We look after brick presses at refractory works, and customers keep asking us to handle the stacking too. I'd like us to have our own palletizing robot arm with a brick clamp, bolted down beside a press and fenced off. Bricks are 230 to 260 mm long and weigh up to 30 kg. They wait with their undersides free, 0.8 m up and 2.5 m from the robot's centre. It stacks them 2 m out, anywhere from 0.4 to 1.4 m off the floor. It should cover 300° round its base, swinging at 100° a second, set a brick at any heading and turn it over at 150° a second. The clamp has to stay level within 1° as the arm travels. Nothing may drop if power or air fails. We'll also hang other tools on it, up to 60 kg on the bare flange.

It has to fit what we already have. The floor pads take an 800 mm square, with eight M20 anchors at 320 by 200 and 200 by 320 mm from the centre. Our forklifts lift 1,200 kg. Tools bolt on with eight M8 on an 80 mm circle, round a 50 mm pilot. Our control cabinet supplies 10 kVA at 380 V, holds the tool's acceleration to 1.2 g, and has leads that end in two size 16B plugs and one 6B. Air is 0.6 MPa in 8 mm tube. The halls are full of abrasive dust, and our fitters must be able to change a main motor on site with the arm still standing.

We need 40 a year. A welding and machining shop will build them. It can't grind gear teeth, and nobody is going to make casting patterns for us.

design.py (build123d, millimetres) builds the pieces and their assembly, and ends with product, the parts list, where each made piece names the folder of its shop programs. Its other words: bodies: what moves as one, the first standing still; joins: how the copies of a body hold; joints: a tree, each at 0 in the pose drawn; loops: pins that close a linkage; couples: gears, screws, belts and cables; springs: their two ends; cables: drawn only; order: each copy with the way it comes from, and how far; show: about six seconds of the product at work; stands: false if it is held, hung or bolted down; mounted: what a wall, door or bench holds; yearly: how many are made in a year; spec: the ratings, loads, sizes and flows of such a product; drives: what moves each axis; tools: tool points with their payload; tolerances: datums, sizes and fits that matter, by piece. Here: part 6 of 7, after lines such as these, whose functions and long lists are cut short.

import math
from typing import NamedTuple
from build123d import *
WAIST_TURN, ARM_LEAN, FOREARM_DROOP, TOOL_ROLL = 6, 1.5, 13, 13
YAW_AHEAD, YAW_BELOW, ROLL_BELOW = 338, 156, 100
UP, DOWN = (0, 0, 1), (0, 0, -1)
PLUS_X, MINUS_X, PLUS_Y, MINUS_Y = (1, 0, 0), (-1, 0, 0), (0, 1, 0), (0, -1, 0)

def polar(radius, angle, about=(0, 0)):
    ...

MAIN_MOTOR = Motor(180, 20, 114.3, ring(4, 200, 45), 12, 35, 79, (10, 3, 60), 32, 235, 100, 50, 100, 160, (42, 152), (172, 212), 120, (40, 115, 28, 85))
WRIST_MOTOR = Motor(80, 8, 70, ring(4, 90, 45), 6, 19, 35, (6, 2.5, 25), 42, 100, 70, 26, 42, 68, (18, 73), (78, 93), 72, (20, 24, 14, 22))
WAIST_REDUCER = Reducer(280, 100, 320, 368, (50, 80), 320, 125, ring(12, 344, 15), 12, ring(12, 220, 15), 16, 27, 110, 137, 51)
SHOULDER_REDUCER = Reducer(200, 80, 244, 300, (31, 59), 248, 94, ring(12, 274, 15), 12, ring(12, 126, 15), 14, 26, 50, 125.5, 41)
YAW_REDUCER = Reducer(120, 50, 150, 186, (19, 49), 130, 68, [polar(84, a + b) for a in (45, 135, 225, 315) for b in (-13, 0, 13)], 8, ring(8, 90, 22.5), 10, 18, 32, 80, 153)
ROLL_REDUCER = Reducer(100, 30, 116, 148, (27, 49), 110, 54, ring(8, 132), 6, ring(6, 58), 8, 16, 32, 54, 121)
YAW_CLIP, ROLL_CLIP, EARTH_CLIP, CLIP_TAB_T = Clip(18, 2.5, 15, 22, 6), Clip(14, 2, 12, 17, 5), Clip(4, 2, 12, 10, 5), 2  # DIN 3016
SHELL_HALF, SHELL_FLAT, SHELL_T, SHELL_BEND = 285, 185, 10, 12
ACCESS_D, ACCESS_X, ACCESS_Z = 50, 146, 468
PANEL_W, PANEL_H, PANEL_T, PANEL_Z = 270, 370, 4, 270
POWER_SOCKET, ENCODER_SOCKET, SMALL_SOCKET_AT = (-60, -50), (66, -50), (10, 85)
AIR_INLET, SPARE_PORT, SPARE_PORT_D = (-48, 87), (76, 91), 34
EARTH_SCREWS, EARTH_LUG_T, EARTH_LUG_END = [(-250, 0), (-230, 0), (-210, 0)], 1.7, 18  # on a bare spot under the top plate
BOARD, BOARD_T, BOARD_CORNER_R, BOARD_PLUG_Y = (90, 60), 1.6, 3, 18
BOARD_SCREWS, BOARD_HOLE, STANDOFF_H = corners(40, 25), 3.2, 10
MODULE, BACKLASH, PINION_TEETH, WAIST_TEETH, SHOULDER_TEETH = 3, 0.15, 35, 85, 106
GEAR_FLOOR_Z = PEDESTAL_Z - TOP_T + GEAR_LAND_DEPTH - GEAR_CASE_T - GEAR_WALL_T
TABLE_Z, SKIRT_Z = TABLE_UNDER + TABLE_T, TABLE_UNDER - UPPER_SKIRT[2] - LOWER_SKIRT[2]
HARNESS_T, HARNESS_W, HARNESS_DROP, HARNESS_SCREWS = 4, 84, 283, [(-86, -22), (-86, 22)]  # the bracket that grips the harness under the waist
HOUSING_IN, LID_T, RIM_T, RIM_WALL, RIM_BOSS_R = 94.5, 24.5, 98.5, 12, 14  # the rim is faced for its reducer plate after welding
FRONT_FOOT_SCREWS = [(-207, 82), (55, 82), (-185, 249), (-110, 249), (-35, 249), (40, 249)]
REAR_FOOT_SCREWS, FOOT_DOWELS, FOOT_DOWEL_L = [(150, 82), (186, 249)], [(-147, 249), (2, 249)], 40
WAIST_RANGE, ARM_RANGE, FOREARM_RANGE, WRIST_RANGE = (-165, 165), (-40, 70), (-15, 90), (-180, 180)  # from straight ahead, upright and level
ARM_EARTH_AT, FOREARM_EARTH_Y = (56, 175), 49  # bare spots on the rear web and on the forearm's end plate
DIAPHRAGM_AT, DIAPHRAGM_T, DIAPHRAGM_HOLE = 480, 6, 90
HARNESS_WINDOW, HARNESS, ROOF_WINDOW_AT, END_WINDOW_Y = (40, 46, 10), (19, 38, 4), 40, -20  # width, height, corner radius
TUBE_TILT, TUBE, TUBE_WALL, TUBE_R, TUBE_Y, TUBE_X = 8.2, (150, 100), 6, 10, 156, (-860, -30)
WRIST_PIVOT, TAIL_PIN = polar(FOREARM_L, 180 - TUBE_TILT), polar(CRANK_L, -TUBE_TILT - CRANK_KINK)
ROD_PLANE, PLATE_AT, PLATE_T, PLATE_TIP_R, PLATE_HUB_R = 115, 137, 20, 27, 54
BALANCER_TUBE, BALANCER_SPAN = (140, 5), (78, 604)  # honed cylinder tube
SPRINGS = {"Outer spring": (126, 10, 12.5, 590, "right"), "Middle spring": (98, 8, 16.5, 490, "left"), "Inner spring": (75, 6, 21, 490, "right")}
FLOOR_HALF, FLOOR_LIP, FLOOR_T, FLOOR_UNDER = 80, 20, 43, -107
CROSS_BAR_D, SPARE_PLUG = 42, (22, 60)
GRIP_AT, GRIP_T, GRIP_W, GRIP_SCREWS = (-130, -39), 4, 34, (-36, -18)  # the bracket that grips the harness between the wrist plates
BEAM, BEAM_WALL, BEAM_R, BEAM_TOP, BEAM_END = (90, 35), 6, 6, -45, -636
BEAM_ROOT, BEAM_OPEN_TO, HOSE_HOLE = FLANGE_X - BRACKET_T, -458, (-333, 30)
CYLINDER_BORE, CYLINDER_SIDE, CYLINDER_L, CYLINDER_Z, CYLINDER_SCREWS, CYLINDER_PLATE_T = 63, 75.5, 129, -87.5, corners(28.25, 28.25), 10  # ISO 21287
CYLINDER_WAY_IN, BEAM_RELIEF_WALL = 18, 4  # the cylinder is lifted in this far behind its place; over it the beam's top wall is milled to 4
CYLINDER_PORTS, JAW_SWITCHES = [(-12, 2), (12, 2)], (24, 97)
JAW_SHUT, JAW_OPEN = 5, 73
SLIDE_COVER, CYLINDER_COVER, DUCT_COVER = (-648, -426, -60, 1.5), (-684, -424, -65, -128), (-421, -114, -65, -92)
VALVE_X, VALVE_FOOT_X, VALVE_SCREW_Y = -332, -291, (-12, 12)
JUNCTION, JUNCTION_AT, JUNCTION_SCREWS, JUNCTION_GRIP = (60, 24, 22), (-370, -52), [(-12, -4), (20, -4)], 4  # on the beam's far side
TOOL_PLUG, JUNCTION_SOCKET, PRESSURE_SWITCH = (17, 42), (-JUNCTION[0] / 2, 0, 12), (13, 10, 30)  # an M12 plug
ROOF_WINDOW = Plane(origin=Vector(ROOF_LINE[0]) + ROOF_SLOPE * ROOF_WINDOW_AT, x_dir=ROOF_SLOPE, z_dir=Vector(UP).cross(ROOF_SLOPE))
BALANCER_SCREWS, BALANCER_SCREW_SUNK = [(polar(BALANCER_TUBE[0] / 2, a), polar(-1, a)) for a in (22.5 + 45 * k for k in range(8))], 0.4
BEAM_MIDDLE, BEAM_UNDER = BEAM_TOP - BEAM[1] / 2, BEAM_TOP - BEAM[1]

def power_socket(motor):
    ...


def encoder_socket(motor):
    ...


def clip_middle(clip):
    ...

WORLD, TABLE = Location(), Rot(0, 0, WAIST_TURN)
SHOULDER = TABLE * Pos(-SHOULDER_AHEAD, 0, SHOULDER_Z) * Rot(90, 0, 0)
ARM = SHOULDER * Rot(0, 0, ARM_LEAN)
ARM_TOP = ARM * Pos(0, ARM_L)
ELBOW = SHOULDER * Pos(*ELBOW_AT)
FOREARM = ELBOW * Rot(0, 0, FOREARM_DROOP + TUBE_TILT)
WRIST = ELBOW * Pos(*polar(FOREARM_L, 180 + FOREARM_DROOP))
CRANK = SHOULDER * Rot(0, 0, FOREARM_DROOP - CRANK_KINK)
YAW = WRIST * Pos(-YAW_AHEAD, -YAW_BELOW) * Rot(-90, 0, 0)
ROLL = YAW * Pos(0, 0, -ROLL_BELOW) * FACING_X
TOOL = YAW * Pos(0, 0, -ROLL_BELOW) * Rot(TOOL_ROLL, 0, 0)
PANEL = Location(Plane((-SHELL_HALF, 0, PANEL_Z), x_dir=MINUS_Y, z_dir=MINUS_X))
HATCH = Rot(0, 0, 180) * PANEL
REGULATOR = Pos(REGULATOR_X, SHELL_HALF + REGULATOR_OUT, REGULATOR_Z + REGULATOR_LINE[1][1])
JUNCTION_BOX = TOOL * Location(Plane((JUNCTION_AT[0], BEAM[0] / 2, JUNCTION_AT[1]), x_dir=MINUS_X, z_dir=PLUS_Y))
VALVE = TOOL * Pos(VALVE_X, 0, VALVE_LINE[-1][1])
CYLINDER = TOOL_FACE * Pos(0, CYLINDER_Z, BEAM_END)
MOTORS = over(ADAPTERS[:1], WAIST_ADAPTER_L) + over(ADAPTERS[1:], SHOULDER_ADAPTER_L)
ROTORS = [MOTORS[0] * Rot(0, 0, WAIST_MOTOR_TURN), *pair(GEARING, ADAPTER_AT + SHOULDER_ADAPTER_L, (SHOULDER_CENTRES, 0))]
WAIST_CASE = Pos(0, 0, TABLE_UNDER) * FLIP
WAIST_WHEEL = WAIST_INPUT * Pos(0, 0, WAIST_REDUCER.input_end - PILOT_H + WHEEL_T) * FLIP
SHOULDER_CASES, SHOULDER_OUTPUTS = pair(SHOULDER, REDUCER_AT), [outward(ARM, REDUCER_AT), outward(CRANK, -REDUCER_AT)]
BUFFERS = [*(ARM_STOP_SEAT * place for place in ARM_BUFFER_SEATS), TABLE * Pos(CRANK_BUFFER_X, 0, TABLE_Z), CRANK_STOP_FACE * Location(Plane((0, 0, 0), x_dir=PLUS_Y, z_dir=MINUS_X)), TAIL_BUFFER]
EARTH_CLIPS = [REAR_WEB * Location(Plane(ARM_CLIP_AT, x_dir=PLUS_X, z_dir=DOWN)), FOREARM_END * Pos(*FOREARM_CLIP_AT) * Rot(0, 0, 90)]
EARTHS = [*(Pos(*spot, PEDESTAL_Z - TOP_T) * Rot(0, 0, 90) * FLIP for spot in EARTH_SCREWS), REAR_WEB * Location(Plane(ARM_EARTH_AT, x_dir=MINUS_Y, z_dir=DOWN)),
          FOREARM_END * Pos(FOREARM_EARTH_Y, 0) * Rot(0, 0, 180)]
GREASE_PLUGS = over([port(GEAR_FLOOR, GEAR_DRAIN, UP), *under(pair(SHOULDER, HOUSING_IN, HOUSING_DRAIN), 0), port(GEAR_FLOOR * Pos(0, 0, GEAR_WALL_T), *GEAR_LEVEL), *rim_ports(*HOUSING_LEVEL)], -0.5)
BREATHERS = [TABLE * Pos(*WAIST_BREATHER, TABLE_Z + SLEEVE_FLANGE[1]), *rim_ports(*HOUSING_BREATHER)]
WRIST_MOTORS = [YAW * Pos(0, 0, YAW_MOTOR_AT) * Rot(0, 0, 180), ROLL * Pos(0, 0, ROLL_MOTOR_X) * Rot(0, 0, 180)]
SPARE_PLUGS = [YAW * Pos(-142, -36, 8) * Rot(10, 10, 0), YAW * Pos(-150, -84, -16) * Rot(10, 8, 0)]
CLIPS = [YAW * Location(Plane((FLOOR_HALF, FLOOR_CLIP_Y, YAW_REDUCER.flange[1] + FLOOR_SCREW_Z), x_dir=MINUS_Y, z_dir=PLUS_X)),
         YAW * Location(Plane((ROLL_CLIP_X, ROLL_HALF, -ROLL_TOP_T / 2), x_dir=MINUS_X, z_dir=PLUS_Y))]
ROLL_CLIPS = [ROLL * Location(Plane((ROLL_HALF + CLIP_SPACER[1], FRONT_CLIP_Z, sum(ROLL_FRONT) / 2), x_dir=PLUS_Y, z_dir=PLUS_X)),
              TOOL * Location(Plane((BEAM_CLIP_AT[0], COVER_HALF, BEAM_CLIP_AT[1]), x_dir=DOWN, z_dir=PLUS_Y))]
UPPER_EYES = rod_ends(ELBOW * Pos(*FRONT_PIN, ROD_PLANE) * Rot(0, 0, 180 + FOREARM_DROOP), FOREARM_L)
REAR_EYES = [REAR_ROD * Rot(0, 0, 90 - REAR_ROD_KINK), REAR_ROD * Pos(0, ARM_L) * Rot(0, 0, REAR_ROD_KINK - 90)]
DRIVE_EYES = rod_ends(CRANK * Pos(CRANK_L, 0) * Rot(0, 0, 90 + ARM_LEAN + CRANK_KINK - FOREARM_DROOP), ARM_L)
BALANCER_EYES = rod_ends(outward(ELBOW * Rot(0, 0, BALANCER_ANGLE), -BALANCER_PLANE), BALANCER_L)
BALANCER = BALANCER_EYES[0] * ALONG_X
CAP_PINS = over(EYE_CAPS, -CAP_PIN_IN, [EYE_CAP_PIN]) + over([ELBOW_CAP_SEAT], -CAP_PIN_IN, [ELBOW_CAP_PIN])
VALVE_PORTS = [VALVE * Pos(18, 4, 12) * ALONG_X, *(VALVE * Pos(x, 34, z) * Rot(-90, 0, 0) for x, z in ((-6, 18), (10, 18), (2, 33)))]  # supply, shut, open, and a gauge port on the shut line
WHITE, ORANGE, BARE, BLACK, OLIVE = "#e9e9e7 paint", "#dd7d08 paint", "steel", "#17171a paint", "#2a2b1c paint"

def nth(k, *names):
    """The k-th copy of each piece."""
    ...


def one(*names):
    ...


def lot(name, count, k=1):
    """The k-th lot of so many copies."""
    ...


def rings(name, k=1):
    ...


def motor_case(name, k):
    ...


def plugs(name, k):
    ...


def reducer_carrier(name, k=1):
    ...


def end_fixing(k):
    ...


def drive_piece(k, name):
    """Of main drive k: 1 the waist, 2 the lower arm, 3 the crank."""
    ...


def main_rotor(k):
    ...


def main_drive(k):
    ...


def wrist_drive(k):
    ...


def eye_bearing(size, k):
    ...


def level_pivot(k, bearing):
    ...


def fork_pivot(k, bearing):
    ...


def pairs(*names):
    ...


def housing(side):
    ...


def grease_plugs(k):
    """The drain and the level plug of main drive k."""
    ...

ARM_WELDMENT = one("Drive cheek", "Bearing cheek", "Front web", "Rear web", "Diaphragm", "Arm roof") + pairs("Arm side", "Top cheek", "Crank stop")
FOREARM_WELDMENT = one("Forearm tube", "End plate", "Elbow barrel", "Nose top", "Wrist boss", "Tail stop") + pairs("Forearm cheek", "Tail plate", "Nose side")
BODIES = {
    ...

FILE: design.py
    "turntable": one("Turntable", "Stop dog", "Upper skirt", "Lower skirt", "Sleeve flange", "Cable sleeve", "Anchor lug", "Lug stay", "Arm stop", "Arm stop dowel") + lot("Buffer", 3) + lot("Breather", 3) + nth(2, "Waist cable clamp")
    + housing("Near") + housing("Far") + one("Near reducer plate", "Far reducer plate") + grease_plugs(2) + grease_plugs(3) + lot("Arm stop screw", 3) + lot("Buffer screw with thread lock", 6)
    + pairs("Dog screw", "Foot shim", "Balancer lug", "Shoulder reducer case", "Shoulder case O-ring", "Round cover", "Cover O-ring") + reducer_carrier("Waist") + main_drive(2) + main_drive(3) + level_pivot(2, 3) + fork_pivot(3, 4)
    + lot("Skirt screw", 8) + lot("Turntable screw", 12) + lot("Sleeve screw", 4) + lot("Foot screw", 16) + lot("Foot dowel", 4) + lot("Reducer plate screw", 18) + lot("Reducer plate dowel", 4)
    + lot("Shoulder case screw", 24) + lot("Round cover screw with thread sealant", 16) + lot("Lock sleeve", 6) + lot("Lock screw with thread sealant", 6),
    "lower arm input": one("Shoulder reducer input", "Shoulder wheel") + end_fixing(4),
    "lower arm rotor": main_rotor(2),
    "crank input": nth(2, "Shoulder reducer input", "Shoulder wheel") + end_fixing(5),
    "crank rotor": main_rotor(3),
    "lower arm": ARM_WELDMENT + reducer_carrier("Shoulder", 1) + one("Arm cable clamp", "Plate stub", "Balancer stub", "Elbow axle", "Preload shim", "Elbow axle screw", "Crank bearing outer ring", "Plate spacer", "Elbow cap", "Elbow cap screw", "Plate bearing inner ring")
    + pairs("Elbow shim", "Elbow bearing inner ring", "Elbow grease nipple") + nth(2, "Eye cap", "Cap pin") + nth(3, "Large bearing inner ring", "Cap pin") + lot("Arm screw", 12) + lot("Elbow stub screw with thread lock", 12)
    + nth(4, "Buffer", "Earth lug", "Earth screw") + one("Earth clip", "Earth clip screw with thread lock") + nth(5, "Buffer") + lot("Buffer screw with thread lock", 2, 4) + pairs("Tail buffer screw with thread lock"),
    "crank": one("Crank", "Crank shaft", "Crank bearing inner ring", "Crank key") + pairs("Crank fork", "Crank clamp screw") + reducer_carrier("Shoulder", 2) + lot("Crank shaft screw", 12) + fork_pivot(1, 1),
    "drive rod": one("Drive rod") + pairs("Rod cone") + pairs("Large eye") + eye_bearing("Large", 1) + eye_bearing("Large", 2),
    "forearm": FOREARM_WELDMENT + one("Forearm cable clamp") + nth(5, "Earth lug", "Earth screw") + nth(2, "Earth clip", "Earth clip screw with thread lock") + pairs("Elbow bearing outer ring", "Elbow seal", "Barrel seal", "Wrist bearing outer ring", "Wrist seal") + fork_pivot(2, 2),
    "elbow plate": one("Elbow plate", "Plate hub", "Plate bearing outer ring") + level_pivot(1, 1) + level_pivot(3, 4),
    "upper rod": one("Upper rod") + pairs("Upper eye") + eye_bearing("Small", 1) + eye_bearing("Small", 2),
    "rear rod": one("Rear rod") + pairs("Small eye") + eye_bearing("Small", 3) + eye_bearing("Small", 4),
    "balancer barrel": one("Balancer head", "Balancer barrel", "Balancer foot", "Balancer bush", "Rod wiper", *SPRINGS) + nth(2, "Spring guide") + nth(3, "Grease nipple") + lot("Balancer screw with thread lock", 8) + one("Balancer eye") + eye_bearing("Large", 3),
    "balancer rod": one("Balancer rod", "Piston", "Piston guide ring", "Spring guide", "Piston nut") + nth(2, "Balancer eye") + eye_bearing("Large", 4),
    "wrist": one("Near wrist plate", "Far wrist plate", "Wrist floor", "Wrist brace", "Cross bar", "Wrist spacer", "Eye cap", "Eye cap screw", "Yaw reducer case", "Cable clip", "Clip screw with thread lock") + nth(2, "Small bearing inner ring") + end_fixing(12)
    + one("Wrist axle", "Axle shim", "Wrist stub", "Axle screw with thread lock", "Grease nipple", "Cap pin", "Grip bracket", "Wrist cable clamp") + pairs("Wrist shim", "Wrist bearing inner ring", "Grip screw with thread lock")
    + wrist_drive(1) + lot("Wrist floor screw with thread lock", 6) + lot("Wrist floor dowel", 4) + lot("Brace screw", 6) + lot("Wrist stub screw with thread lock", 8) + lot("Yaw case screw", 12),
    "yaw rotor": one("Wrist motor rotor", "Yaw reducer input"),
    "roll housing": one("Roll top", "Roll front", "Roll rear", "Roll reducer case", "Roll adapter", "Roll bearing outer ring", "Roll clip", "Clip spacer", "Spacer screw with thread lock") + reducer_carrier("Yaw") + wrist_drive(2)
    + nth(2, "Cable clip", "Clip screw with thread lock") + lot("Yaw output screw", 8) + lot("Roll case screw", 8),
    "roll rotor": nth(2, "Wrist motor rotor") + one("Roll reducer input"),
    "clamp": one("Roll shaft", "Roll key", "Roll bearing inner ring", "Tool flange", "Clamp bracket", "Bracket dowel", "Gusset", "Clamp beam", "Jaw post", "Cylinder plate", "Cylinder body", "Rail", "Inner jaw", "Jaw mount",
                 "Mount screw", "Slide cover", "Cylinder cover", "Duct cover", "Valve bracket", "Valve body", "Valve coil", "Valve plug", "Coil nut", "Check fitting", "Junction box") + nth(2, "Jaw pad") + reducer_carrier("Roll") + end_fixing(13)
    + pairs("Hose grommet", "Jaw switch", "Valve bracket screw with thread lock", "Valve silencer", "Valve screw") + lot("Roll output screw", 6) + lot("Bracket screw", 8) + lot("Cylinder screw", 4) + lot("Rail screw", 4) + lot("Guide pin", 4)
    + lot("Cover screw", 18) + lot("Valve fitting", 3) + pairs("Junction screw with thread lock") + one("Pressure switch", "Tool plug", "Beam clip screw with thread lock") + nth(2, "Roll clip"),
    "outer jaw": one("Cylinder rod", "Slide bar", "Jaw carrier", "Rod collar", "Rod washer", "Cylinder rod screw with thread lock", "Outer jaw", "Jaw pad") + pairs("Carriage") + lot("Carriage screw", 8) + lot("Jaw screw", 6),
}


def joined(how, these, those):
    return [[a, b, how] for a in these for b in those]


def in_turn(how, these, those):
    return [[a, b, how] for a, b in zip(these, those)]


# All welds are MAG fillet or butt welds; their beads are not drawn
# Dowels and rubber-cased seals are drawn at their nominal size, and take their press from their own oversize
JOINS = [
    *joined("weld", one("Base plate"), lot("Base foot", 4)), *joined("weld", one("Near shell", "Far shell"), one("Base plate", "Top plate")), *joined("weld", one("Near shell"), one("Far shell")),
    *joined("weld", one("Gear case rim"), one("Gear case floor")), *joined("weld", one("Near rim"), one("Anchor lug")),
    *[join for side in ("Near", "Far") for join in joined("weld", housing(side)[2:], housing(side)[:2]) + joined("weld", one(f"{side} rim"), one(f"{side} wall"))],
    *in_turn("weld", one("Far rim", "Far wall"), pairs("Balancer lug")), *joined("weld", one("Lug stay"), pairs("Balancer lug")),
    *in_turn("weld", pairs("Arm side"), one("Drive cheek", "Bearing cheek")), *in_turn("weld", pairs("Arm side"), pairs("Top cheek")), *joined("weld", pairs("Arm side"), one("Front web", "Rear web", "Diaphragm") + pairs("Crank stop")),
    *joined("weld", one("Front web"), one("Drive cheek", "Bearing cheek")), *joined("weld", one("Arm roof"), pairs("Top cheek") + one("Front web", "Rear web")), *joined("weld", one("Crank"), pairs("Crank fork")),
    *joined("weld", one("Forearm tube"), one("End plate") + pairs("Forearm cheek", "Nose side")), *joined("weld", one("Elbow barrel"), pairs("Forearm cheek", "Tail plate")),
    *joined("weld", pairs("Tail plate"), one("End plate", "Tail stop")), *joined("weld", pairs("Nose side"), one("Nose top", "Wrist boss")), *joined("weld", one("Elbow plate"), one("Plate hub")),
    *joined("weld", one("Upper rod"), pairs("Upper eye")), *joined("weld", one("Rear rod"), pairs("Small eye")), *joined("weld", one("Drive rod"), pairs("Rod cone")),
    *in_turn("weld", pairs("Large eye") + pairs("Balancer eye"), pairs("Rod cone") + one("Balancer head", "Balancer rod")), *joined("weld", one("Balancer barrel"), one("Balancer foot")),
    *joined("weld", one("Roll top"), one("Roll front", "Roll rear")), *joined("weld", one("Clamp beam"), one("Clamp bracket", "Gusset", "Jaw post", "Cylinder plate")),
    *in_turn("weld", one("Gusset", "Slide bar"), one("Clamp bracket", "Jaw carrier")),
    *in_turn("glue", one("Felt ring", "Roll bearing outer ring", "Crank bearing outer ring") + pairs("Jaw pad"), one("Top plate", "Roll front", "Bearing cheek", "Outer jaw", "Inner jaw")),
    *in_turn("press", one("Stop sleeve", "Cable sleeve", "Rod wiper") + pairs("Spring guide"), one("Stop pin", "Sleeve flange", "Balancer foot", "Piston", "Balancer foot")),
    *in_turn("press", one("Sleeve seal", "Balancer bush", "Crank key", "Roll key", "Bracket dowel"), one("Gear case floor", "Balancer foot", "Crank shaft", "Roll shaft", "Clamp bracket")),
    *joined("press", one("Elbow barrel"), pairs("Elbow bearing outer ring", "Elbow seal", "Barrel seal")), *joined("press", one("Wrist boss"), pairs("Wrist bearing outer ring", "Wrist seal")),
    *joined("press", one("Plate hub"), one("Plate bearing outer ring")), *joined("press", one("Turntable"), lot("Foot dowel", 4)), *joined("press", one("Wrist floor"), lot("Wrist floor dowel", 4)),
    *joined("press", one("Near rim"), lot("Reducer plate dowel", 2)), *joined("press", one("Far rim"), lot("Reducer plate dowel", 2, 2)), *joined("press", one("Gear case rim"), pairs("Gear case dowel")),
    *joined("press", one("Inner jaw"), lot("Guide pin", 4)), *in_turn("press", one("Crank bearing inner ring", "Roll bearing inner ring"), one("Crank shaft", "Tool flange")),

    *in_turn("snap", lot("Small circlip", 4) + lot("Large circlip", 4) + one("Port plug", "Piston guide ring"), pairs("Upper eye") + pairs("Small eye") + pairs("Large eye") + pairs("Balancer eye") + one("Connector panel", "Piston")),
    *joined("snap", pairs("Hose grommet"), one("Clamp beam")), *in_turn("snap", one("Arm cable clamp", "Forearm cable clamp") + pairs("Waist cable clamp"), one("Arm roof", "End plate", "Harness bracket", "Sleeve flange")),
    *in_turn("press", one("Stop pin", "Arm stop dowel", "Pressure switch") + lot("Cap pin", 3), one("Stop carrier", "Arm stop") + nth(3, "Valve fitting") + one("Cross bar", "Balancer stub", "Plate stub")),
    *joined("press", one("Balancer stub"), one("Elbow axle")), *joined("snap", one("Wrist cable clamp"), one("Grip bracket")), *joined("clamp", one("Crank"), one("Crank shaft")),
]


def spot_in(frame, *point):
    return [round(value, 3) for value in (frame * Pos(*point)).position]


def way_in(frame, way=UP):
    return [round(value, 6) for value in (frame * Pos(*way)).position - frame.position]


NEAR, FAR, AHEAD, BACK = way_in(SHOULDER), way_in(SHOULDER, DOWN), way_in(TABLE, MINUS_X), way_in(TABLE, PLUS_X)


def hinge(name, on, moves, frame, axis=NEAR, **more):
    return {"name": name, "type": "hinge", "on": on, "moves": moves, "at": spot_in(frame, 0, 0, 0), "axis": axis, **more}


def loop(first, second, frame):
    return {"between": [first, second], "at": spot_in(frame, 0, 0, 0), "axis": NEAR}


# The robot works inside a fence. Stops stand 0.5 to 3.5 degrees beyond both ends of the waist's and the lower arm's range, under the crank, and where the parallelogram folds and stretches.
# A buffer halts its link from full speed within 4 to 8 degrees, before any steel meets; it is then renewed, and after a blow on the tail's buffer the drive rod's bearings too.
# The controller caps the tool's acceleration at 1.2 g, and a brick's at 0.03 g up, down and outward while the arm leans back, and moves a brick only while the pressure switch reports the full grip.
# The controller also keeps the forearm within 57 degrees of square to the lower arm; the ranges below are each axis's own
# The elbow, the rods' pivots and the balancer have no range here: they go as far as their loops take them
JOINTS = [
    hinge("waist", "base", "turntable", WAIST_CASE, UP, range=[end - WAIST_TURN for end in WAIST_RANGE]),
    hinge("lower arm", "turntable", "lower arm", SHOULDER, range=[end - ARM_LEAN for end in ARM_RANGE]),
    hinge("crank", "turntable", "crank", SHOULDER, range=[end - FOREARM_DROOP for end in FOREARM_RANGE], after={"lower arm": 33}),
    hinge("elbow", "lower arm", "forearm", ELBOW),
    hinge("drive rod", "crank", "drive rod", DRIVE_EYES[0]),
    hinge("elbow plate", "lower arm", "elbow plate", ELBOW * Pos(0, 0, PLATE_AT)),
    hinge("rear rod", "turntable", "rear rod", REAR_EYES[0]),
    hinge("upper rod", "elbow plate", "upper rod", UPPER_EYES[0]),
    hinge("wrist pivot", "forearm", "wrist", WRIST),
    hinge("balancer pivot", "lower arm", "balancer barrel", BALANCER),
    {"name": "balancer stroke", "type": "slide", "on": "balancer barrel", "moves": "balancer rod", "at": spot_in(BALANCER, 0, 0, BALANCER_SPAN[1]), "axis": way_in(BALANCER)},
    hinge("yaw", "wrist", "roll housing", YAW, UP, range=WRIST_RANGE),
    hinge("roll", "roll housing", "clamp", ROLL, BACK, range=[end - TOOL_ROLL for end in WRIST_RANGE]),
    {"name": "jaw", "type": "slide", "on": "clamp", "moves": "outer jaw", "at": spot_in(CYLINDER, 0, 0, 0), "axis": AHEAD, "range": [-JAW_SHUT, JAW_OPEN]},
    hinge("waist input", "base", "waist input", WAIST_WHEEL, UP),
    hinge("waist rotor", "base", "waist rotor", ROTORS[0], UP),
    hinge("lower arm input", "turntable", "lower arm input", SHOULDER_CASES[0]),
    hinge("lower arm rotor", "turntable", "lower arm rotor", ROTORS[1]),
    hinge("crank input", "turntable", "crank input", SHOULDER_CASES[1]),
    hinge("crank rotor", "turntable", "crank rotor", ROTORS[2]),
    hinge("yaw rotor", "wrist", "yaw rotor", WRIST_MOTORS[0], UP),
    hinge("roll rotor", "roll housing", "roll rotor", WRIST_MOTORS[1], BACK),
]
LOOPS = [loop("drive rod", "forearm", DRIVE_EYES[1]), loop("rear rod", "elbow plate", REAR_EYES[1]), loop("upper rod", "wrist", UPPER_EYES[1]), loop("balancer rod", "turntable", BALANCER_EYES[1])]


def reduction(follows, drive, name, reducer, k=1):
    return {"follows": follows, "drive": drive, "ratio": -reducer.ratio, "between": nth(k, f"{name} reducer input", f"{name} reducer output"), "unit": True}


def spur_stage(axis, k, wheel, count):
    return {"follows": f"{axis} rotor", "drive": f"{axis} input", "ratio": -count / PINION_TEETH, "between": [*drive_piece(k, "pinion"), wheel]}


COUPLES = [
    reduction("waist input", "waist", "Waist", WAIST_REDUCER), spur_stage("waist", 1, "Waist wheel-1", WAIST_TEETH),
    reduction("lower arm input", "lower arm", "Shoulder", SHOULDER_REDUCER), spur_stage("lower arm", 2, "Shoulder wheel-1", SHOULDER_TEETH),
    reduction("crank input", "crank", "Shoulder", SHOULDER_REDUCER, 2), spur_stage("crank", 3, "Shoulder wheel-2", SHOULDER_TEETH),
    reduction("yaw rotor", "yaw", "Yaw", YAW_REDUCER), reduction("roll rotor", "roll", "Roll", ROLL_REDUCER),
]


def servo(joint, name, k, rated, speed):
    return {"joint": joint, "by": nth(k, f"{name} motor stator", f"{name} motor rotor"), "rated": rated, "peak": 2.4 * rated, "speed": speed, "brake": True}


DRIVES = [servo("waist", "Main", 1, 2900, 100), servo("lower arm", "Main", 2, 2900, 90), servo("crank", "Main", 3, 2900, 90), servo("yaw", "Wrist", 1, 410, 150), servo("roll", "Wrist", 2, 320, 150),
          {"joint": "jaw", "by": one("Cylinder body", "Cylinder rod"), "rated": 1570, "peak": 1570, "speed": 200}]


# ---------------------------------------------------------------- order of assembly
def put(copies, way=None, travel=80):
    return {"put": copies, **({"from": list(way), "travel": travel} if way else {})}


def put_along(copies, *moves):
    """The moves lead from the place outward: a way and a length each."""
    return {"put": copies, "path": [[round(length * value, 3) for value in way] for way, length in moves]}


def group(name, *steps):
    return {"group": name, "steps": list(steps)}


def against(way):
    return [-value for value in way]


def reducer_unit(name, k=1):
    return nth(k, f"{name} reducer case", f"{name} reducer input") + reducer_carrier(name, k)


def fix_end(k, way):
    return [put([name], way) for name in end_fixing(k)]


def fit_main_drive(k, way):
    return [group(f"adapter {k}", put(drive_piece(k, "adapter")), {"put": nth(k, "Adapter O-ring"), "in_place": "opened"}, put(nth(k, "Flange O-ring"), way, 20)), put([f"@adapter {k}"], way, 450), put(lot("Adapter screw with thread sealant", 6, k), way, 120),
            group(f"motor {k}", put(motor_case("Main", k) + nth(k, "Main motor rotor")), put(drive_piece(k, "pinion"), against(way), 100), *fix_end(k, against(way)), put(plugs("Main", k), way_in(MOTORS[k - 1], MINUS_X), 30)),
            put([f"@motor {k}"], way, 520), put(lot("Main motor screw", 4, k), way, 300)]


def fit_wrist_motor(k, way):
    return [put(motor_case("Wrist", k) + nth(k, "Wrist motor rotor"), way), put(lot("Wrist motor screw", 4, k), way, 130), put(plugs("Wrist", k), way_in(WRIST_MOTORS[k - 1], MINUS_X), 30)]


def fill_eye(size, k, way):
    return [put(rings(size, k), way, 40), put(nth(k, f"{size} circlip"), way, 20)]


def reducer_with_ring(name, k=1):
    return group(f"{name} reducer unit {k}", put(reducer_unit(name, k)), {"put": nth(k, f"{name} case O-ring"), "in_place": "opened"})


def fit_port(name, k, places):
    return put(nth(k, name), way_in(places[k - 1]), 30)


def fit_buffer(k, fixing=None):
    way = way_in(BUFFERS[k - 1])
    return [put(nth(k, "Buffer"), way, 30), put(fixing or lot("Buffer screw with thread lock", 2, k), way, 90)]


def fit_earth(k):
    return [fit_port(name, k, EARTHS) for name in ("Earth lug", "Earth screw")]


def fit_earth_clip(k):
    return [fit_port(name, k, EARTH_CLIPS) for name in ("Earth clip", "Earth clip screw with thread lock")]


def build_housing(k, side, out, *lugs):
    inward = against(out)
    return [put(housing(side)[:2]), put(one(f"{side} rim"), UP), put(one(f"{side} wall"), out), *lugs, put(lot("Reducer plate dowel", 2, k), inward, 30), reducer_with_ring("Shoulder", k),
            group(f"{side} reducer", put(one(f"{side} reducer plate")), put([f"@Shoulder reducer unit {k}"], out), put(lot("Shoulder case screw", 12, k), out, 100), put(nth(k, "Shoulder wheel"), out), *fix_end(3 + k, out)),
            put([f"@{side} reducer"], inward, 160), put(lot("Reducer plate screw", 9, k), inward, 40),
            fit_port("Grease plug", 1 + k, GREASE_PLUGS), fit_port("Grease plug", 4 + k, GREASE_PLUGS), fit_port("Breather", 1 + k, BREATHERS)]


def close_housing(k, out):
    inner = [name for name, (_, y) in zip(lot("Foot screw", 8, k), FRONT_FOOT_SCREWS + REAR_FOOT_SCREWS) if y < HOUSING_IN]
    outer = [name for name in lot("Foot screw", 8, k) if name not in inner]
    return [put(inner, UP, 1600), put_along(outer, (UP, 55), (out, 200)), put_along(lot("Foot dowel", 2, k), (UP, 55), (out, 200)),
            group(f"cover {k}", put(nth(k, "Round cover")), {"put": nth(k, "Cover O-ring"), "in_place": "opened"},
                  put(lot("Lock sleeve", 3, k), out, 30), put(lot("Lock screw with thread sealant", 3, k), out, 60)), put([f"@cover {k}"], out, 30), put(lot("Round cover screw with thread sealant", 8, k), out, 20)]


PANEL_OUT, HATCH_OUT, ARM_FRONT, TOOL_UP, TOOL_NEAR = way_in(PANEL), way_in(HATCH), way_in(ARM, MINUS_X), way_in(TOOL), way_in(TOOL, MINUS_Y)
BALANCER_UP, TUBE_UP, TUBE_AHEAD = way_in(BALANCER, DOWN), way_in(FOREARM, PLUS_Y), way_in(FOREARM, MINUS_X)
ORDER = [
    put(lot("Base foot", 4)), put(one("Base plate"), UP), put(one("Near shell"), UP), put(one("Far shell"), UP, 500), put(one("Top plate"), UP),
    put(one("Felt ring"), UP), *fit_earth(1), *fit_earth(2), *fit_earth(3),
    reducer_with_ring("Waist"), put(["@Waist reducer unit 1"], UP, 140), put(lot("Waist case screw", 12), UP, 100), put(one("Waist wheel"), DOWN, 520), put(lot("Waist wheel screw", 6), DOWN, 40),
    group("gear case", put(one("Gear case floor")), put(one("Gear case rim"), UP), put(pairs("Gear case dowel"), UP), put(one("Sleeve seal") + nth(2, "Grease nipple"), DOWN),
          fit_port("Grease plug", 1, GREASE_PLUGS), fit_port("Grease plug", 4, GREASE_PLUGS)),
    put(["@gear case"], DOWN, 560), put(lot("Gear case screw", 6), DOWN, 100), *fit_main_drive(1, DOWN),
    put(one("Harness bracket"), DOWN, 460), put(pairs("Harness screw with thread sealant"), DOWN, 40), put(one("Waist cable clamp"), DOWN, 20),
    group("turntable", put(one("Turntable")), put(one("Stop dog"), DOWN), put(pairs("Dog screw"), DOWN), put(one("Upper skirt"), DOWN), put(one("Lower skirt"), DOWN), put(lot("Skirt screw", 8), DOWN, 90)),
    put(["@turntable"], UP, 120), put(lot("Turntable screw", 12), UP), *fit_buffer(3),
    group("waist stop", put(one("Stop carrier")), put(one("Stop pin"), UP), put(one("Stop sleeve"), UP)), put(["@waist stop"], DOWN, 220), put(lot("Stop pin screw", 4), DOWN, 100),
    group("sleeve", put(one("Sleeve flange")), put(one("Cable sleeve"), DOWN)), put(["@sleeve"], UP, 280), put(lot("Sleeve screw", 4), UP),
    put(nth(2, "Waist cable clamp"), UP, 20), fit_port("Breather", 1, BREATHERS), put(pairs("Foot shim"), UP),
    # Each housing is slung by its lug. A motor goes on as soon as it can, so that its brake holds the link.
    group("near housing", *build_housing(1, "Near", NEAR, put(one("Anchor lug"), UP))), put(["@near housing"], UP), *close_housing(1, NEAR), *fit_main_drive(2, NEAR),
    group("arm stop", put(one("Arm stop")), put(one("Arm stop dowel"), NEAR), *fit_buffer(1), *fit_buffer(2)), put(["@arm stop"], FAR), put(lot("Arm stop screw", 3), FAR),
    group("lower arm", put(nth(2, "Arm side")), put(one("Bearing cheek"), FAR), put(nth(2, "Top cheek"), FAR), put(one("Diaphragm") + pairs("Crank stop"), NEAR), put(one("Arm side"), NEAR), put(one("Drive cheek"), NEAR), put(one("Top cheek"), NEAR),
          put(one("Arm roof"), UP, 260), put(one("Front web"), ARM_FRONT), put(one("Rear web"), against(ARM_FRONT)), put(one("Arm cable clamp"), way_in(ARM * ROOF_WINDOW.location, DOWN), 20),
          *fit_buffer(4), *fit_buffer(5, pairs("Tail buffer screw with thread lock")), *fit_earth(4), *fit_earth_clip(1)),
    put(["@lower arm"], FAR, 200), put(lot("Arm screw", 12), FAR, 200),
    group("forearm", put(one("Forearm tube")), put(one("End plate"), against(TUBE_AHEAD)), put(one("Nose top"), TUBE_UP), put(pairs("Nose side"), TUBE_AHEAD), put(one("Wrist boss"), NEAR, 140),
          put(pairs("Tail plate"), against(TUBE_AHEAD)), put(one("Tail stop"), TUBE_UP, 120), put(one("Elbow barrel"), NEAR, 150), put(one("Forearm cheek"), NEAR), put(nth(2, "Forearm cheek"), FAR), put(one("Forearm cable clamp"), against(TUBE_AHEAD), 20), *fit_earth(5), *fit_earth_clip(2),
          put(one("Barrel seal"), NEAR), put(nth(2, "Barrel seal"), FAR), *[step for k, way in ((1, NEAR), (2, FAR)) for name in ("Elbow", "Wrist") for step in (put(rings(name, k), way), put(nth(k, f"{name} seal"), way))]),
    group("elbow axle", put(one("Balancer stub")), put(one("Elbow axle"), NEAR)),
    put(["@forearm"], UP, 500), put(one("Elbow shim"), NEAR), put(nth(2, "Elbow shim"), FAR), put(["@elbow axle"], FAR, 220), put(one("Preload shim"), NEAR), put(one("Plate stub"), NEAR),
    put(lot("Elbow stub screw with thread lock", 6), NEAR), put(lot("Elbow stub screw with thread lock", 6, 2), FAR),
    put(pairs("Elbow grease nipple"), against(ARM_FRONT), 30), fit_port("Cap pin", 2, CAP_PINS), fit_port("Cap pin", 3, CAP_PINS),
    group("drive rod", put(one("Drive rod")), *[put(nth(k, name), way_in(DRIVE_EYES[k - 1], MINUS_X)) for k in (1, 2) for name in ("Rod cone", "Large eye")], *fill_eye("Large", 1, NEAR), *fill_eye("Large", 2, NEAR),
          put(["Fork spacer-1", "Fork spacer-3"], NEAR), put(["Fork spacer-2", "Fork spacer-4"], FAR), put(["Fork shim-1", "Fork shim-3"], NEAR), put(["Fork shim-2", "Fork shim-4"], FAR)),
    group("crank", put(one("Crank")), put(one("Crank fork"), NEAR), put(nth(2, "Crank fork"), FAR), put(["@drive rod"], UP, 120), put(one("Fork pin"), FAR, 100), *fix_end(9, NEAR)),
    put(["@crank"], BACK, 600), put(nth(2, "Fork pin"), FAR, 100), *fix_end(10, NEAR),
    group("far housing", *build_housing(2, "Far", FAR, put(pairs("Balancer lug"), UP), put(one("Lug stay"), UP, 160)), put(one("Crank shaft"), NEAR), put(lot("Crank shaft screw", 12), NEAR, 130), put(rings("Crank"), NEAR, 120),
          put(one("Crank key"), way_in(CRANK, PLUS_X), 20)),
    put(["@far housing"], FAR, 400), *close_housing(2, FAR), put(pairs("Crank clamp screw"), way_in(CRANK, MINUS_X), 200), *fit_main_drive(3, FAR),
    group("balancer head", put(one("Balancer head")), put(one("Balancer eye"), BALANCER_UP), *fill_eye("Large", 3, FAR), put(nth(3, "Grease nipple"), BALANCER_UP, 20)),
    group("balancer rod", put(one("Balancer rod")), put(nth(2, "Balancer eye"), against(BALANCER_UP)), *fill_eye("Large", 4, FAR), put(nth(5, "Fork spacer"), NEAR), put(nth(6, "Fork spacer"), FAR),
          put(nth(5, "Fork shim"), NEAR), put(nth(6, "Fork shim"), FAR)),
    group("piston", put(one("Piston")), put(one("Piston guide ring"), BALANCER_UP, 20), put(one("Spring guide"), against(BALANCER_UP))),
    group("balancer", put(one("Balancer barrel")), put(one("Balancer foot"), against(BALANCER_UP)), put(one("Balancer bush"), against(BALANCER_UP)), put(one("Rod wiper"), against(BALANCER_UP)),
          put(nth(2, "Spring guide"), BALANCER_UP, 540), put(["@balancer rod"], against(BALANCER_UP), 560), put(one(*SPRINGS), BALANCER_UP, 540), put(["@piston"], BALANCER_UP, 140), put(one("Piston nut"), BALANCER_UP),
          put(["@balancer head"], BALANCER_UP), *[put(nth(k + 1, "Balancer screw with thread lock"), way_in(BALANCER, (-way[0], -way[1], 0)), 30) for k, (_, way) in enumerate(BALANCER_SCREWS)]),
    # The balancer is hung on its stub and swung into the lugs; once it is pinned, the arm may be leaned out of the driver's way.
    {**put(["@balancer"], FAR, 120), "turn": {"at": spot_in(ELBOW, 0, 0, 0), "axis": NEAR, "angle": 15}}, put(nth(2, "Eye cap"), FAR), put(one("Elbow axle screw"), FAR),
    put(nth(3, "Fork pin"), FAR, 100), *[put_along([name], (NEAR, 28), (BACK, 130)) for name in end_fixing(11)],
    group("roll housing", put(one("Roll top")), put(one("Roll front", "Roll rear"), DOWN)),
    group("wrist", put(one("Wrist floor")), put(lot("Wrist floor dowel", 2), NEAR), put(lot("Wrist floor dowel", 2, 2), FAR), put(reducer_unit("Yaw"), DOWN), put(lot("Yaw case screw", 12), DOWN), *fit_wrist_motor(1, UP),
          put(["@roll housing"], DOWN), put(lot("Yaw output screw", 8), DOWN, 180), put(reducer_unit("Roll"), BACK), put(one("Roll adapter"), BACK), put(lot("Roll case screw", 8), BACK), *fit_wrist_motor(2, BACK),
          put(one("Roll shaft"), AHEAD, 180), put(lot("Roll output screw", 6), AHEAD, 180), put_along(one("Roll key"), (way_in(TOOL, PLUS_Y), 10), (AHEAD, 100)),
          group("tool flange", put(one("Tool flange")), put(rings("Roll"), BACK, 100)), put(["@tool flange"], AHEAD, 100), *fix_end(13, AHEAD),
          put(one("Far wrist plate"), FAR), put(lot("Wrist floor screw with thread lock", 3, 2), FAR), put(one("Wrist brace", "Cross bar"), NEAR), put(lot("Brace screw", 3, 2), FAR), *fix_end(12, FAR),
          put(one("Grip bracket"), NEAR), put(pairs("Grip screw with thread lock"), NEAR, 130), put(one("Wrist cable clamp"), BACK, 20), fit_port("Cap pin", 1, CAP_PINS),
          put(one("Near wrist plate"), NEAR), put(lot("Wrist floor screw with thread lock", 3) + lot("Brace screw", 3), NEAR), put(one("Wrist spacer"), NEAR),
          *[put(nth(k, name), way_in(CLIPS[k - 1]), 30) for k in (1, 2) for name in ("Cable clip", "Clip screw with thread lock")],
          *[fit_port(name, 1, ROLL_CLIPS) for name in ("Clip spacer", "Roll clip")], put(one("Spacer screw with thread lock"), FAR)),
    put(["@wrist"], AHEAD, 200), put(one("Wrist shim"), NEAR), put(nth(2, "Wrist shim"), FAR), put(one("Wrist axle"), NEAR, 190), put(one("Axle shim"), FAR), put(one("Wrist stub"), FAR), put(one("Axle screw with thread lock"), FAR),
    put(lot("Wrist stub screw with thread lock", 4) + one("Grease nipple"), NEAR), put(lot("Wrist stub screw with thread lock", 4, 2), FAR),
    group("upper rod", put(one("Upper rod")), *[put(nth(k, "Upper eye"), way_in(UPPER_EYES[k - 1], MINUS_X)) for k in (1, 2)], *fill_eye("Small", 1, NEAR), *fill_eye("Small", 2, NEAR), put(one("Level spacer"), NEAR)),
    group("elbow plate", put(one("Elbow plate")), put(one("Plate hub"), FAR), put(rings("Plate"), FAR), put(["@upper rod"], FAR), put(one("Level pin"), FAR), *fix_end(6, NEAR)),
    put(["@elbow plate"], NEAR), put(one("Plate spacer"), NEAR), put(one("Elbow cap", "Eye cap"), NEAR), put(one("Elbow cap screw", "Eye cap screw"), NEAR),
    group("rear rod", put(one("Rear rod")), *[put(nth(k, "Small eye"), way_in(REAR_EYES[k - 1], MINUS_X)) for k in (1, 2)], *fill_eye("Small", 3, NEAR), *fill_eye("Small", 4, NEAR), put(["Level spacer-2", "Level spacer-3"], NEAR)),
    put_along(["@rear rod"], (UP, 20), (BACK, 200)), put_along(["Level pin-2"], (FAR, 63), (BACK, 60), (UP, 120)), put_along(["Level pin-3"], (FAR, 63), (BACK, 60), (UP, 120)), *fix_end(7, NEAR), *fix_end(8, NEAR),
    group("slide", put(one("Slide bar")), put(one("Jaw carrier"), AHEAD), put(one("Rod collar"), BACK, 20)),
    group("inner jaw", put(one("Inner jaw")), put(nth(2, "Jaw pad"), AHEAD), put(one("Jaw mount") + lot("Guide pin", 4), BACK)),
    group("clamp", put(one("Clamp beam")), put(one("Clamp bracket"), BACK), put(one("Gusset", "Jaw post"), TOOL_UP), put(one("Cylinder plate"), AHEAD), put(one("Bracket dowel"), BACK),
          put(one("Hose grommet"), TOOL_UP, 20), put(nth(2, "Hose grommet"), against(TOOL_UP), 20),
          put_along(one("Cylinder body", "Cylinder rod") + pairs("Jaw switch"), (BACK, CYLINDER_WAY_IN), (against(TOOL_UP), 80)), put(lot("Cylinder screw", 4), AHEAD),
          put(one("Rail"), TOOL_UP), put(lot("Rail screw", 4), TOOL_UP), put(pairs("Carriage"), AHEAD, 260), put(["@slide"], TOOL_UP, 120), put(lot("Carriage screw", 8), TOOL_UP), put(one("Rod washer"), AHEAD), put(one("Cylinder rod screw with thread lock"), AHEAD),
          put(one("Slide cover"), TOOL_UP), put(one("Outer jaw"), AHEAD), put(lot("Jaw screw", 6), AHEAD), put(one("Jaw pad"), BACK, 40), put(["@inner jaw"], AHEAD, 60), put(one("Mount screw"), BACK, 40),
          put(one("Valve bracket"), TOOL_UP), put(pairs("Valve bracket screw with thread lock"), TOOL_UP), put(one("Valve body", "Valve coil", "Valve plug", "Coil nut", "Check fitting") + pairs("Valve silencer") + lot("Valve fitting", 3), TOOL_UP, 130), put(pairs("Valve screw"), TOOL_UP),
          put(one("Pressure switch", "Junction box"), against(TOOL_NEAR)), put(pairs("Junction screw with thread lock"), against(TOOL_NEAR)), put(one("Tool plug"), BACK, 20),
          put(one("Cylinder cover", "Duct cover"), against(TOOL_UP)), put(lot("Cover screw", 9), TOOL_NEAR), put(lot("Cover screw", 9, 2), against(TOOL_NEAR)),
          fit_port("Roll clip", 2, ROLL_CLIPS), put(one("Beam clip screw with thread lock"), against(TOOL_NEAR))),
    put(["@clamp"], AHEAD), put_along(lot("Bracket screw", 8), (AHEAD, 70), (TOOL_UP, 250)),
    group("panel", put(one("Connector panel")), *[put(one(f"{name} socket housing", f"{name} socket insert", f"{name} socket seal"), PANEL_OUT) for name in ("Power", "Large", "Small")], put(lot("Socket screw", 12), PANEL_OUT),
          put(one("Air inlet", "Air inlet collar"), PANEL_OUT), put(one("Air inlet nut"), HATCH_OUT), put(one("Port plug"), PANEL_OUT)),
    put(["@panel"], PANEL_OUT), put(lot("Panel screw", 4), PANEL_OUT),
    group("hatch", put(one("Hatch")), put(lot("Standoff", 4), PANEL_OUT), put(one("Battery board"), PANEL_OUT), put(lot("Board screw", 4), PANEL_OUT)),
    put(["@hatch"], HATCH_OUT), put(lot("Panel screw", 4, 2), HATCH_OUT),
    put(one("Regulator bracket"), PLUS_Y), put(pairs("Regulator screw"), PLUS_Y), put(one("Filter regulator"), DOWN, 60), put(one("Regulator nut"), UP, 60), put(pairs("Anchor bolt"), UP),
]


# ---------------------------------------------------------------- cables
def via(body, frame, point, heading):
    return [body, spot_in(frame, *point), way_in(frame, Vector(heading).normalized())]


def cable(d, finish, *through):
    return {"d": d, "finish": finish, "through": list(through)}


def from_socket(centre, lane):
    x, y = polar(9, 90 * lane, centre)
    return via("base", PANEL, (x, y + 12 * (lane % 3 - 1), PANEL_T - 12), DOWN)


def into_plug(body, motor_at, motor, encoder):
    socket, length = (encoder_socket(motor), motor.plug[3]) if encoder else (power_socket(motor), motor.plug[1])
    return via(body, motor_at, (socket[0] - length, 0, socket[2]), PLUS_X)


def up_the_waist(angle, radius=21):
    """Up through the two clamps; the cables twist over the half metre between them."""
    lane = polar(radius, angle)
    return [via("base", TABLE, (-110, 1.6 * lane[1], 92 - 0.8 * lane[0]), (1, 0, -0.15)), via("base", TABLE, (*lane, GEAR_FLOOR_Z - HARNESS_DROP - 4), UP), via("turntable", TABLE, (*lane, TABLE_Z), UP)]


def to_shoulder_motor(k, encoder):
    """Out through the way between the housing's feet, then under the motor."""
    side, x = (-1 if k == 2 else 1), (100 if encoder else 86)
    end = into_plug("turntable", MOTORS[k - 1], MAIN_MOTOR, encoder)
    sag = [((0, side * 480, 692), (-0.8, side, 0.2)), ((-68, side * 552, 750), (0.1, side * 0.6, 0.8))] if encoder else [((-20, side * 360, 698), (-1, side * 0.4, 0.1)), ((-146, side * 420, 738), (0, side * 0.45, 0.9))]
    rise = ((64, side * 28, 702), (1, side * 0.7, 0)) if encoder else ((55, side * 47, 711), (0.9, side * 0.7, 0))
    way = [rise, ((x, side * 119, 668), (0, side, -0.15)), ((x, side * 250, 676), (0, side, 0)), *sag]
    return [*up_the_waist(side * (20 if encoder else 55)), *(via("turntable", TABLE, *step) for step in way), end]


def in_lanes(way):
    return [via(body, frame, (*polar(beside, heading + 90, point), across), polar(1, heading)) for body, frame, point, heading, (beside, across) in way]


def to_the_elbow(column, row):
    """Beside the crank, up the lower arm, and in a bow behind the elbow to the forearm's clamp."""
    upright, abreast = (9.5 * column, 37 + 10 * row), (10 * row, 9.5 * column)
    return in_lanes([("turntable", SHOULDER, (45, -120), 112, upright), ("lower arm", ARM, (-25, 130), 98, upright), ("lower arm", ARM, (-32, 260), 86, upright), ("lower arm", ARM, (0, DIAPHRAGM_AT), 90, abreast),
                     ("lower arm", ARM, (2, 810), 82, abreast), ("lower arm", ARM, tuple(ROOF_WINDOW.origin)[:2], 45, abreast), ("lower arm", ARM_TOP, (135, -20), 75, abreast),
                     ("forearm", FOREARM, (85, 115), 150, abreast), ("forearm", FOREARM, (TUBE_X[1], TUBE_Y + END_WINDOW_Y), 180, abreast)])


# Between its clamps at the elbow and in the wrist the harness lies in waves in the forearm. They store 125 mm, of which it winds 70 onto the wrist boss as the forearm goes straight down
WAVE_FROM, WAVE_STEP, WAVE_H, WAVE_TURNS = -150, 155, 46, 5


def up_the_arm(k):
    """Lane k of eight, from the pedestal to the clamp in the wrist."""
    flat = (0, 9 * (k - 3.5))
    waves = [("forearm", FOREARM, (WAVE_FROM - WAVE_STEP * n, TUBE_Y - WAVE_H * (-1) ** n), 180, flat) for n in range(WAVE_TURNS)]
    onward = [("forearm", FOREARM, (WRIST_PIVOT[0] + 10, WRIST_PIVOT[1] - 56), 184, flat), ("wrist", WRIST, (-70, -47), 165, flat), ("wrist", WRIST, GRIP_AT, 180, flat)]
    return up_the_waist(88 + 26.3 * k) + to_the_elbow(k // 2 - 1.5, k % 2 - 0.5) + in_lanes(waves + onward)


def at_earth_lug(body, k, heading):
    return via(body, EARTHS[k - 1], (EARTH_LUG_END, 0, 2.8), heading)


def to_earth_lug(body, k):
    return [via(body, EARTH_CLIPS[k - 1], clip_middle(EARTH_CLIP), MINUS_Y), at_earth_lug(body, len(EARTH_SCREWS) + k, MINUS_X)]


def from_earth_lug(k, angle):
    """Down from the pedestal's lug, and up the middle of the harness."""
    x = EARTH_SCREWS[k - 1][0]
    return [at_earth_lug("base", k, PLUS_X), via("base", WORLD, (x + 5, 62, 480), DOWN), via("base", WORLD, (x + 35, 30, 190), (0.3, -0.2, -1)), *up_the_waist(angle, 6)]


def in_bundle(k, way):
    """Lane k of four in a round bundle that starts downward; the way is a body, a point and a heading in the yaw frame at each step."""
    aside, before, steps = Vector(polar(YAW_CLIP.bore / 2 - 4.2, 90 * k)), Vector(DOWN), []
    for body, point, heading in way:
        if before.get_angle(Vector(heading)) > 1:
            aside = aside.rotate(Axis((0, 0, 0), before.cross(Vector(heading))), before.get_angle(Vector(heading)))
        steps.append(via(body, YAW, Vector(point) + aside, heading))
        before = Vector(heading)
    return steps


def through_clip(body, clip):
    return body, (YAW.inverse() * clip * Pos(*clip_middle(YAW_CLIP))).position, DOWN


# Free loops on the far side, each about half a metre long and clipped at both ends, which wind round their joint for half a turn either way
YAW_LOOP = [through_clip("wrist", CLIPS[0]), ("wrist", (140, 110, 32), (0.6, 0.75, -0.05)), ("wrist", (200, 250, 28), (-0.76, 0.65, 0)), ("roll housing", (100, 175, 36), (-0.5, -0.85, 0)), through_clip("roll housing", CLIPS[1])]
ROLL_LOOP = [("roll housing", (-114, 190, -75), (0, 1, -0.65)), ("roll housing", (-152, 275, -130), MINUS_X), ("clamp", (-188, 150, -95), (0, -1, 0.42))]  # about the roll axis, all ahead of the housing


def round_the_yaw(k):
    return [via("wrist", YAW, (140, 58 - 9 * k, 126), (-1, 0.1, 0)), *in_bundle(k, YAW_LOOP)]


def to_roll_motor(k, encoder):
    return [*round_the_yaw(k), via("roll housing", YAW, (130, 128 + 8 * encoder, -95), (1, 0.1, -0.15)), into_plug("roll housing", WRIST_MOTORS[1], WRIST_MOTOR, encoder)]


def round_the_roll(k, aside):
    """The air tube and the tool's lead, side by side in a spiral wrap."""
    x, _, z = clip_middle(ROLL_CLIP)
    axis = YAW * Pos(0, 0, aside - ROLL_BELOW)
    return [*round_the_yaw(k), via("roll housing", axis, (45, 118, 5), (-0.6, 0.15, -1)), via("roll housing", ROLL_CLIPS[0], (x + aside, 0, z), MINUS_Y),
            *(via(body, axis, point, heading) for body, point, heading in ROLL_LOOP), via("clamp", ROLL_CLIPS[1], (x - aside, 0, z), PLUS_Y)]


def into_junction(x, side):
    """From above (1) or from below (-1)."""
    return via("clamp", JUNCTION_BOX, (x, side * JUNCTION[1] / 2, JUNCTION_SOCKET[2]), (0, -side, 0))


def to_cylinder(k):
    """Round under the valve, down through both grommets, and along the duct."""
    x, y, duct, bend = VALVE_X - 6 + 16 * k, 8 * k - 4, BEAM_UNDER - 5.5, 19
    return [via("clamp", VALVE_PORTS[1 + k], (0, 0, 4), UP), via("clamp", VALVE_PORTS[1 + k], (0, 0, 14), UP), via("clamp", TOOL, (x, 74, 7), DOWN), via("clamp", TOOL, (x, 48, -19), MINUS_Y),
            *(via("clamp", TOOL, (HOSE_HOLE[0] + 8, y, z), DOWN) for z in (BEAM_TOP + 4, duct + bend)), via("clamp", TOOL, (HOSE_HOLE[0] + 8 - bend, y, duct), MINUS_X),
            via("clamp", CYLINDER, (*CYLINDER_PORTS[k], CYLINDER_L + 14), DOWN)]


def from_jaw_switch(k):
    z, lane = JAW_SWITCHES[k] + 11, (CYLINDER_SIDE / 2 + 2.3, -16 + 4 * k)
    return [via("clamp", CYLINDER, (CYLINDER_SIDE / 2 - 2, -12, z), (0.6, 0, 1)), *(via("clamp", CYLINDER, (*lane, along), UP) for along in (z + 26, CYLINDER_COVER[1] - BEAM_END + 2)), into_junction(8 + 8 * k, -1)]


def to_spare_plug(k):
    return [via("wrist", YAW, (60, -49 - 10 * k, 100), MINUS_X), via("wrist", YAW, (-FLOOR_HALF + 5, -52 - 10 * k, 101), (-1, 0, -0.1)), via("wrist", SPARE_PLUGS[k], (0, 0, SPARE_PLUG[1]), DOWN)]


def through_access_hole(x, heading):
    return via("base", WORLD, (x - ACCESS_X, SHELL_HALF - SHELL_T / 2, ACCESS_Z), heading)


POWER, SIGNAL, AIR, GREY, EARTH = "black rubber", "#202020 plastic", "#1f2a55 plastic", "#8c8c8c plastic", "#9ab520 plastic"

# Supply: the cabinet (380 V three-phase, 10 kVA, behind a 20 A breaker) holds the drives, the brake relays and the two-channel stop circuit, which cuts all drives and drops the brakes.
# Power socket: drives 1 to 3 (11 A, 28 A peak) feed the main motors by nine 40 A pins and 4 x 2.5 mm2, drives 4 and 5 (3 A, 8 A peak) the wrist motors by six 10 A pins and 4 x 0.75 mm2;
#   ten more pins and a pair in each of these cables take 24 V from a brake relay to the motor's brake (1 A, 0.4 A). Gender and coding keep its lead off the encoder socket.
# Earth: 6 mm2 from the power socket to the pedestal, and 4 mm2 from there, inside the harness, to the lower arm and to the forearm, each lug on a screw of its own.
#   The fourth core of each motor cable earths the motor and the link that it is screwed to: turntable, wrist and roll housing.
# Encoder socket: 5 V 0.2 A and a serial pair from each drive to its encoder and winding sensor; 3.6 V from the battery board, which has its own fuse, keeps the turn counts.
# Tool socket: 24 V behind a 2 A fuse in the cabinet; through the junction box one output for the valve coil and three inputs for the jaw switches and the pressure switch; two spare leads to the wrist.
# All are torsion cables for 360 degrees a metre. A braided sleeve covers the bundle from the waist, past the crank, the diaphragm and the wrist boss, to the clamp in the wrist
# Air: 0.6 MPa from the panel's union through the filter-regulator and the check fitting to the valve, and from there to both ends of the cylinder.
#   At rest the valve shuts the clamp, and the check fitting keeps the air in: when current or air fails, the brick stays held only until that air leaks off.
#   The cylinder's rod lock, which has to hold it from then on, isn't in the model yet.
CABLES = [
    cable(12, POWER, from_socket(POWER_SOCKET, 0), via("base", WORLD, (-175, -25, 235), (0.5, -1, 0.15)), via("base", WORLD, (-40, -190, 265), (1, -0.3, 0.15)), via("base", WORLD, (135, -180, 290), (1, 0.35, 0.05)),
          into_plug("base", MOTORS[0], MAIN_MOTOR, False)),
    cable(7, SIGNAL, from_socket(ENCODER_SOCKET, 0), via("base", WORLD, (-60, -175, 135), (1, -0.2, -0.1)), via("base", WORLD, (130, -115, 145), (1, 0.7, 0.1)), into_plug("base", MOTORS[0], MAIN_MOTOR, True)),
    *[cable(12, POWER, from_socket(POWER_SOCKET, k - 1), *to_shoulder_motor(k, False)) for k in (2, 3)],
    *[cable(7, GREY, from_socket(ENCODER_SOCKET, k - 1), *to_shoulder_motor(k, True)) for k in (2, 3)],
    cable(8, POWER, from_socket(POWER_SOCKET, 3), *up_the_arm(4), via("wrist", YAW, (112, -4, 130), (-0.6, 0, 1)), into_plug("wrist", WRIST_MOTORS[0], WRIST_MOTOR, False)),
    cable(6, SIGNAL, from_socket(ENCODER_SOCKET, 3), *up_the_arm(5), via("wrist", YAW, (96, -14, 150), (-0.15, 0, 1)), into_plug("wrist", WRIST_MOTORS[0], WRIST_MOTOR, True)),
    cable(8, POWER, from_socket(POWER_SOCKET, 4), *up_the_arm(2), *to_roll_motor(2, False)),
    cable(6, SIGNAL, from_socket(ENCODER_SOCKET, 4), *up_the_arm(3), *to_roll_motor(3, True)),
    cable(6, SIGNAL, from_socket(SMALL_SOCKET_AT, 1), *up_the_arm(1), *round_the_roll(1, -4), via("clamp", JUNCTION_BOX, (JUNCTION_SOCKET[0] - TOOL_PLUG[1], *JUNCTION_SOCKET[1:]), PLUS_X)),
    cable(4, SIGNAL, via("clamp", VALVE, (-9, -27, 48), PLUS_Y), via("clamp", VALVE, (-14, 28, 47), (-0.3, 1, -0.1)), via("clamp", VALVE, (-24, 55, 10), DOWN), into_junction(-10, 1)),
    cable(3, SIGNAL, via("clamp", VALVE_PORTS[3], (0, 0, 16 + PRESSURE_SWITCH[2]), UP), via("clamp", VALVE, (-16, 96, 24), (-1, 0, -0.7)), via("clamp", VALVE, (-38, 68, -12), (-0.2, -0.7, -1)), into_junction(4, 1)),
    *[cable(6, SIGNAL, from_socket(SMALL_SOCKET_AT, 2 + 2 * k), *up_the_arm(6 + k), *to_spare_plug(k)) for k in (0, 1)],
    *[cable(SPARE_PLUG[0], POWER, *(via("wrist", plug, (0, 0, z), DOWN) for z in (SPARE_PLUG[1], 0))) for plug in SPARE_PLUGS],
    cable(SPARE_PLUG[0] - 6, BARE, *(via("wrist", SPARE_PLUGS[1], (0, 0, z), DOWN) for z in (0, -16))),
    *[cable(3, SIGNAL, *from_jaw_switch(k)) for k in (0, 1)],
    cable(5, SIGNAL, via("base", HATCH, (0, -BOARD_PLUG_Y, -STANDOFF_H - BOARD_T - 8), DOWN), via("base", WORLD, (40, -130, 170), MINUS_X), via("base", PANEL, (ENCODER_SOCKET[0], ENCODER_SOCKET[1] - 32, PANEL_T - 12), UP)),
    cable(5, EARTH, via("base", PANEL, (POWER_SOCKET[0], POWER_SOCKET[1] + 36, PANEL_T - 12), DOWN), via("base", WORLD, (-240, 105, 310), UP), via("base", WORLD, (-248, 90, 480), (0, -0.3, 1)), at_earth_lug("base", 1, MINUS_X)),
    cable(4, EARTH, *from_earth_lug(2, 0), *to_the_elbow(-2.3, 0)[:2], via("lower arm", ARM, (45, 176, ARM_EARTH_AT[0]), (1, 0.15, 0)), *to_earth_lug("lower arm", 1)),
    cable(4, EARTH, *from_earth_lug(3, 180), *to_the_elbow(0, 0)[:-1], via("forearm", FOREARM, (15, 145, 0), (-1, 0.35, 0)), *to_earth_lug("forearm", 2)),
    cable(8, AIR, via("base", PANEL, (*AIR_INLET, -12), DOWN), via("base", WORLD, (-170, 170, 430), (0.2, 1, 0.5)), through_access_hole(10, PLUS_Y), via("base", REGULATOR, (75, -10, 50), DOWN), via("base", REGULATOR, (15, 0, -27), MINUS_X)),
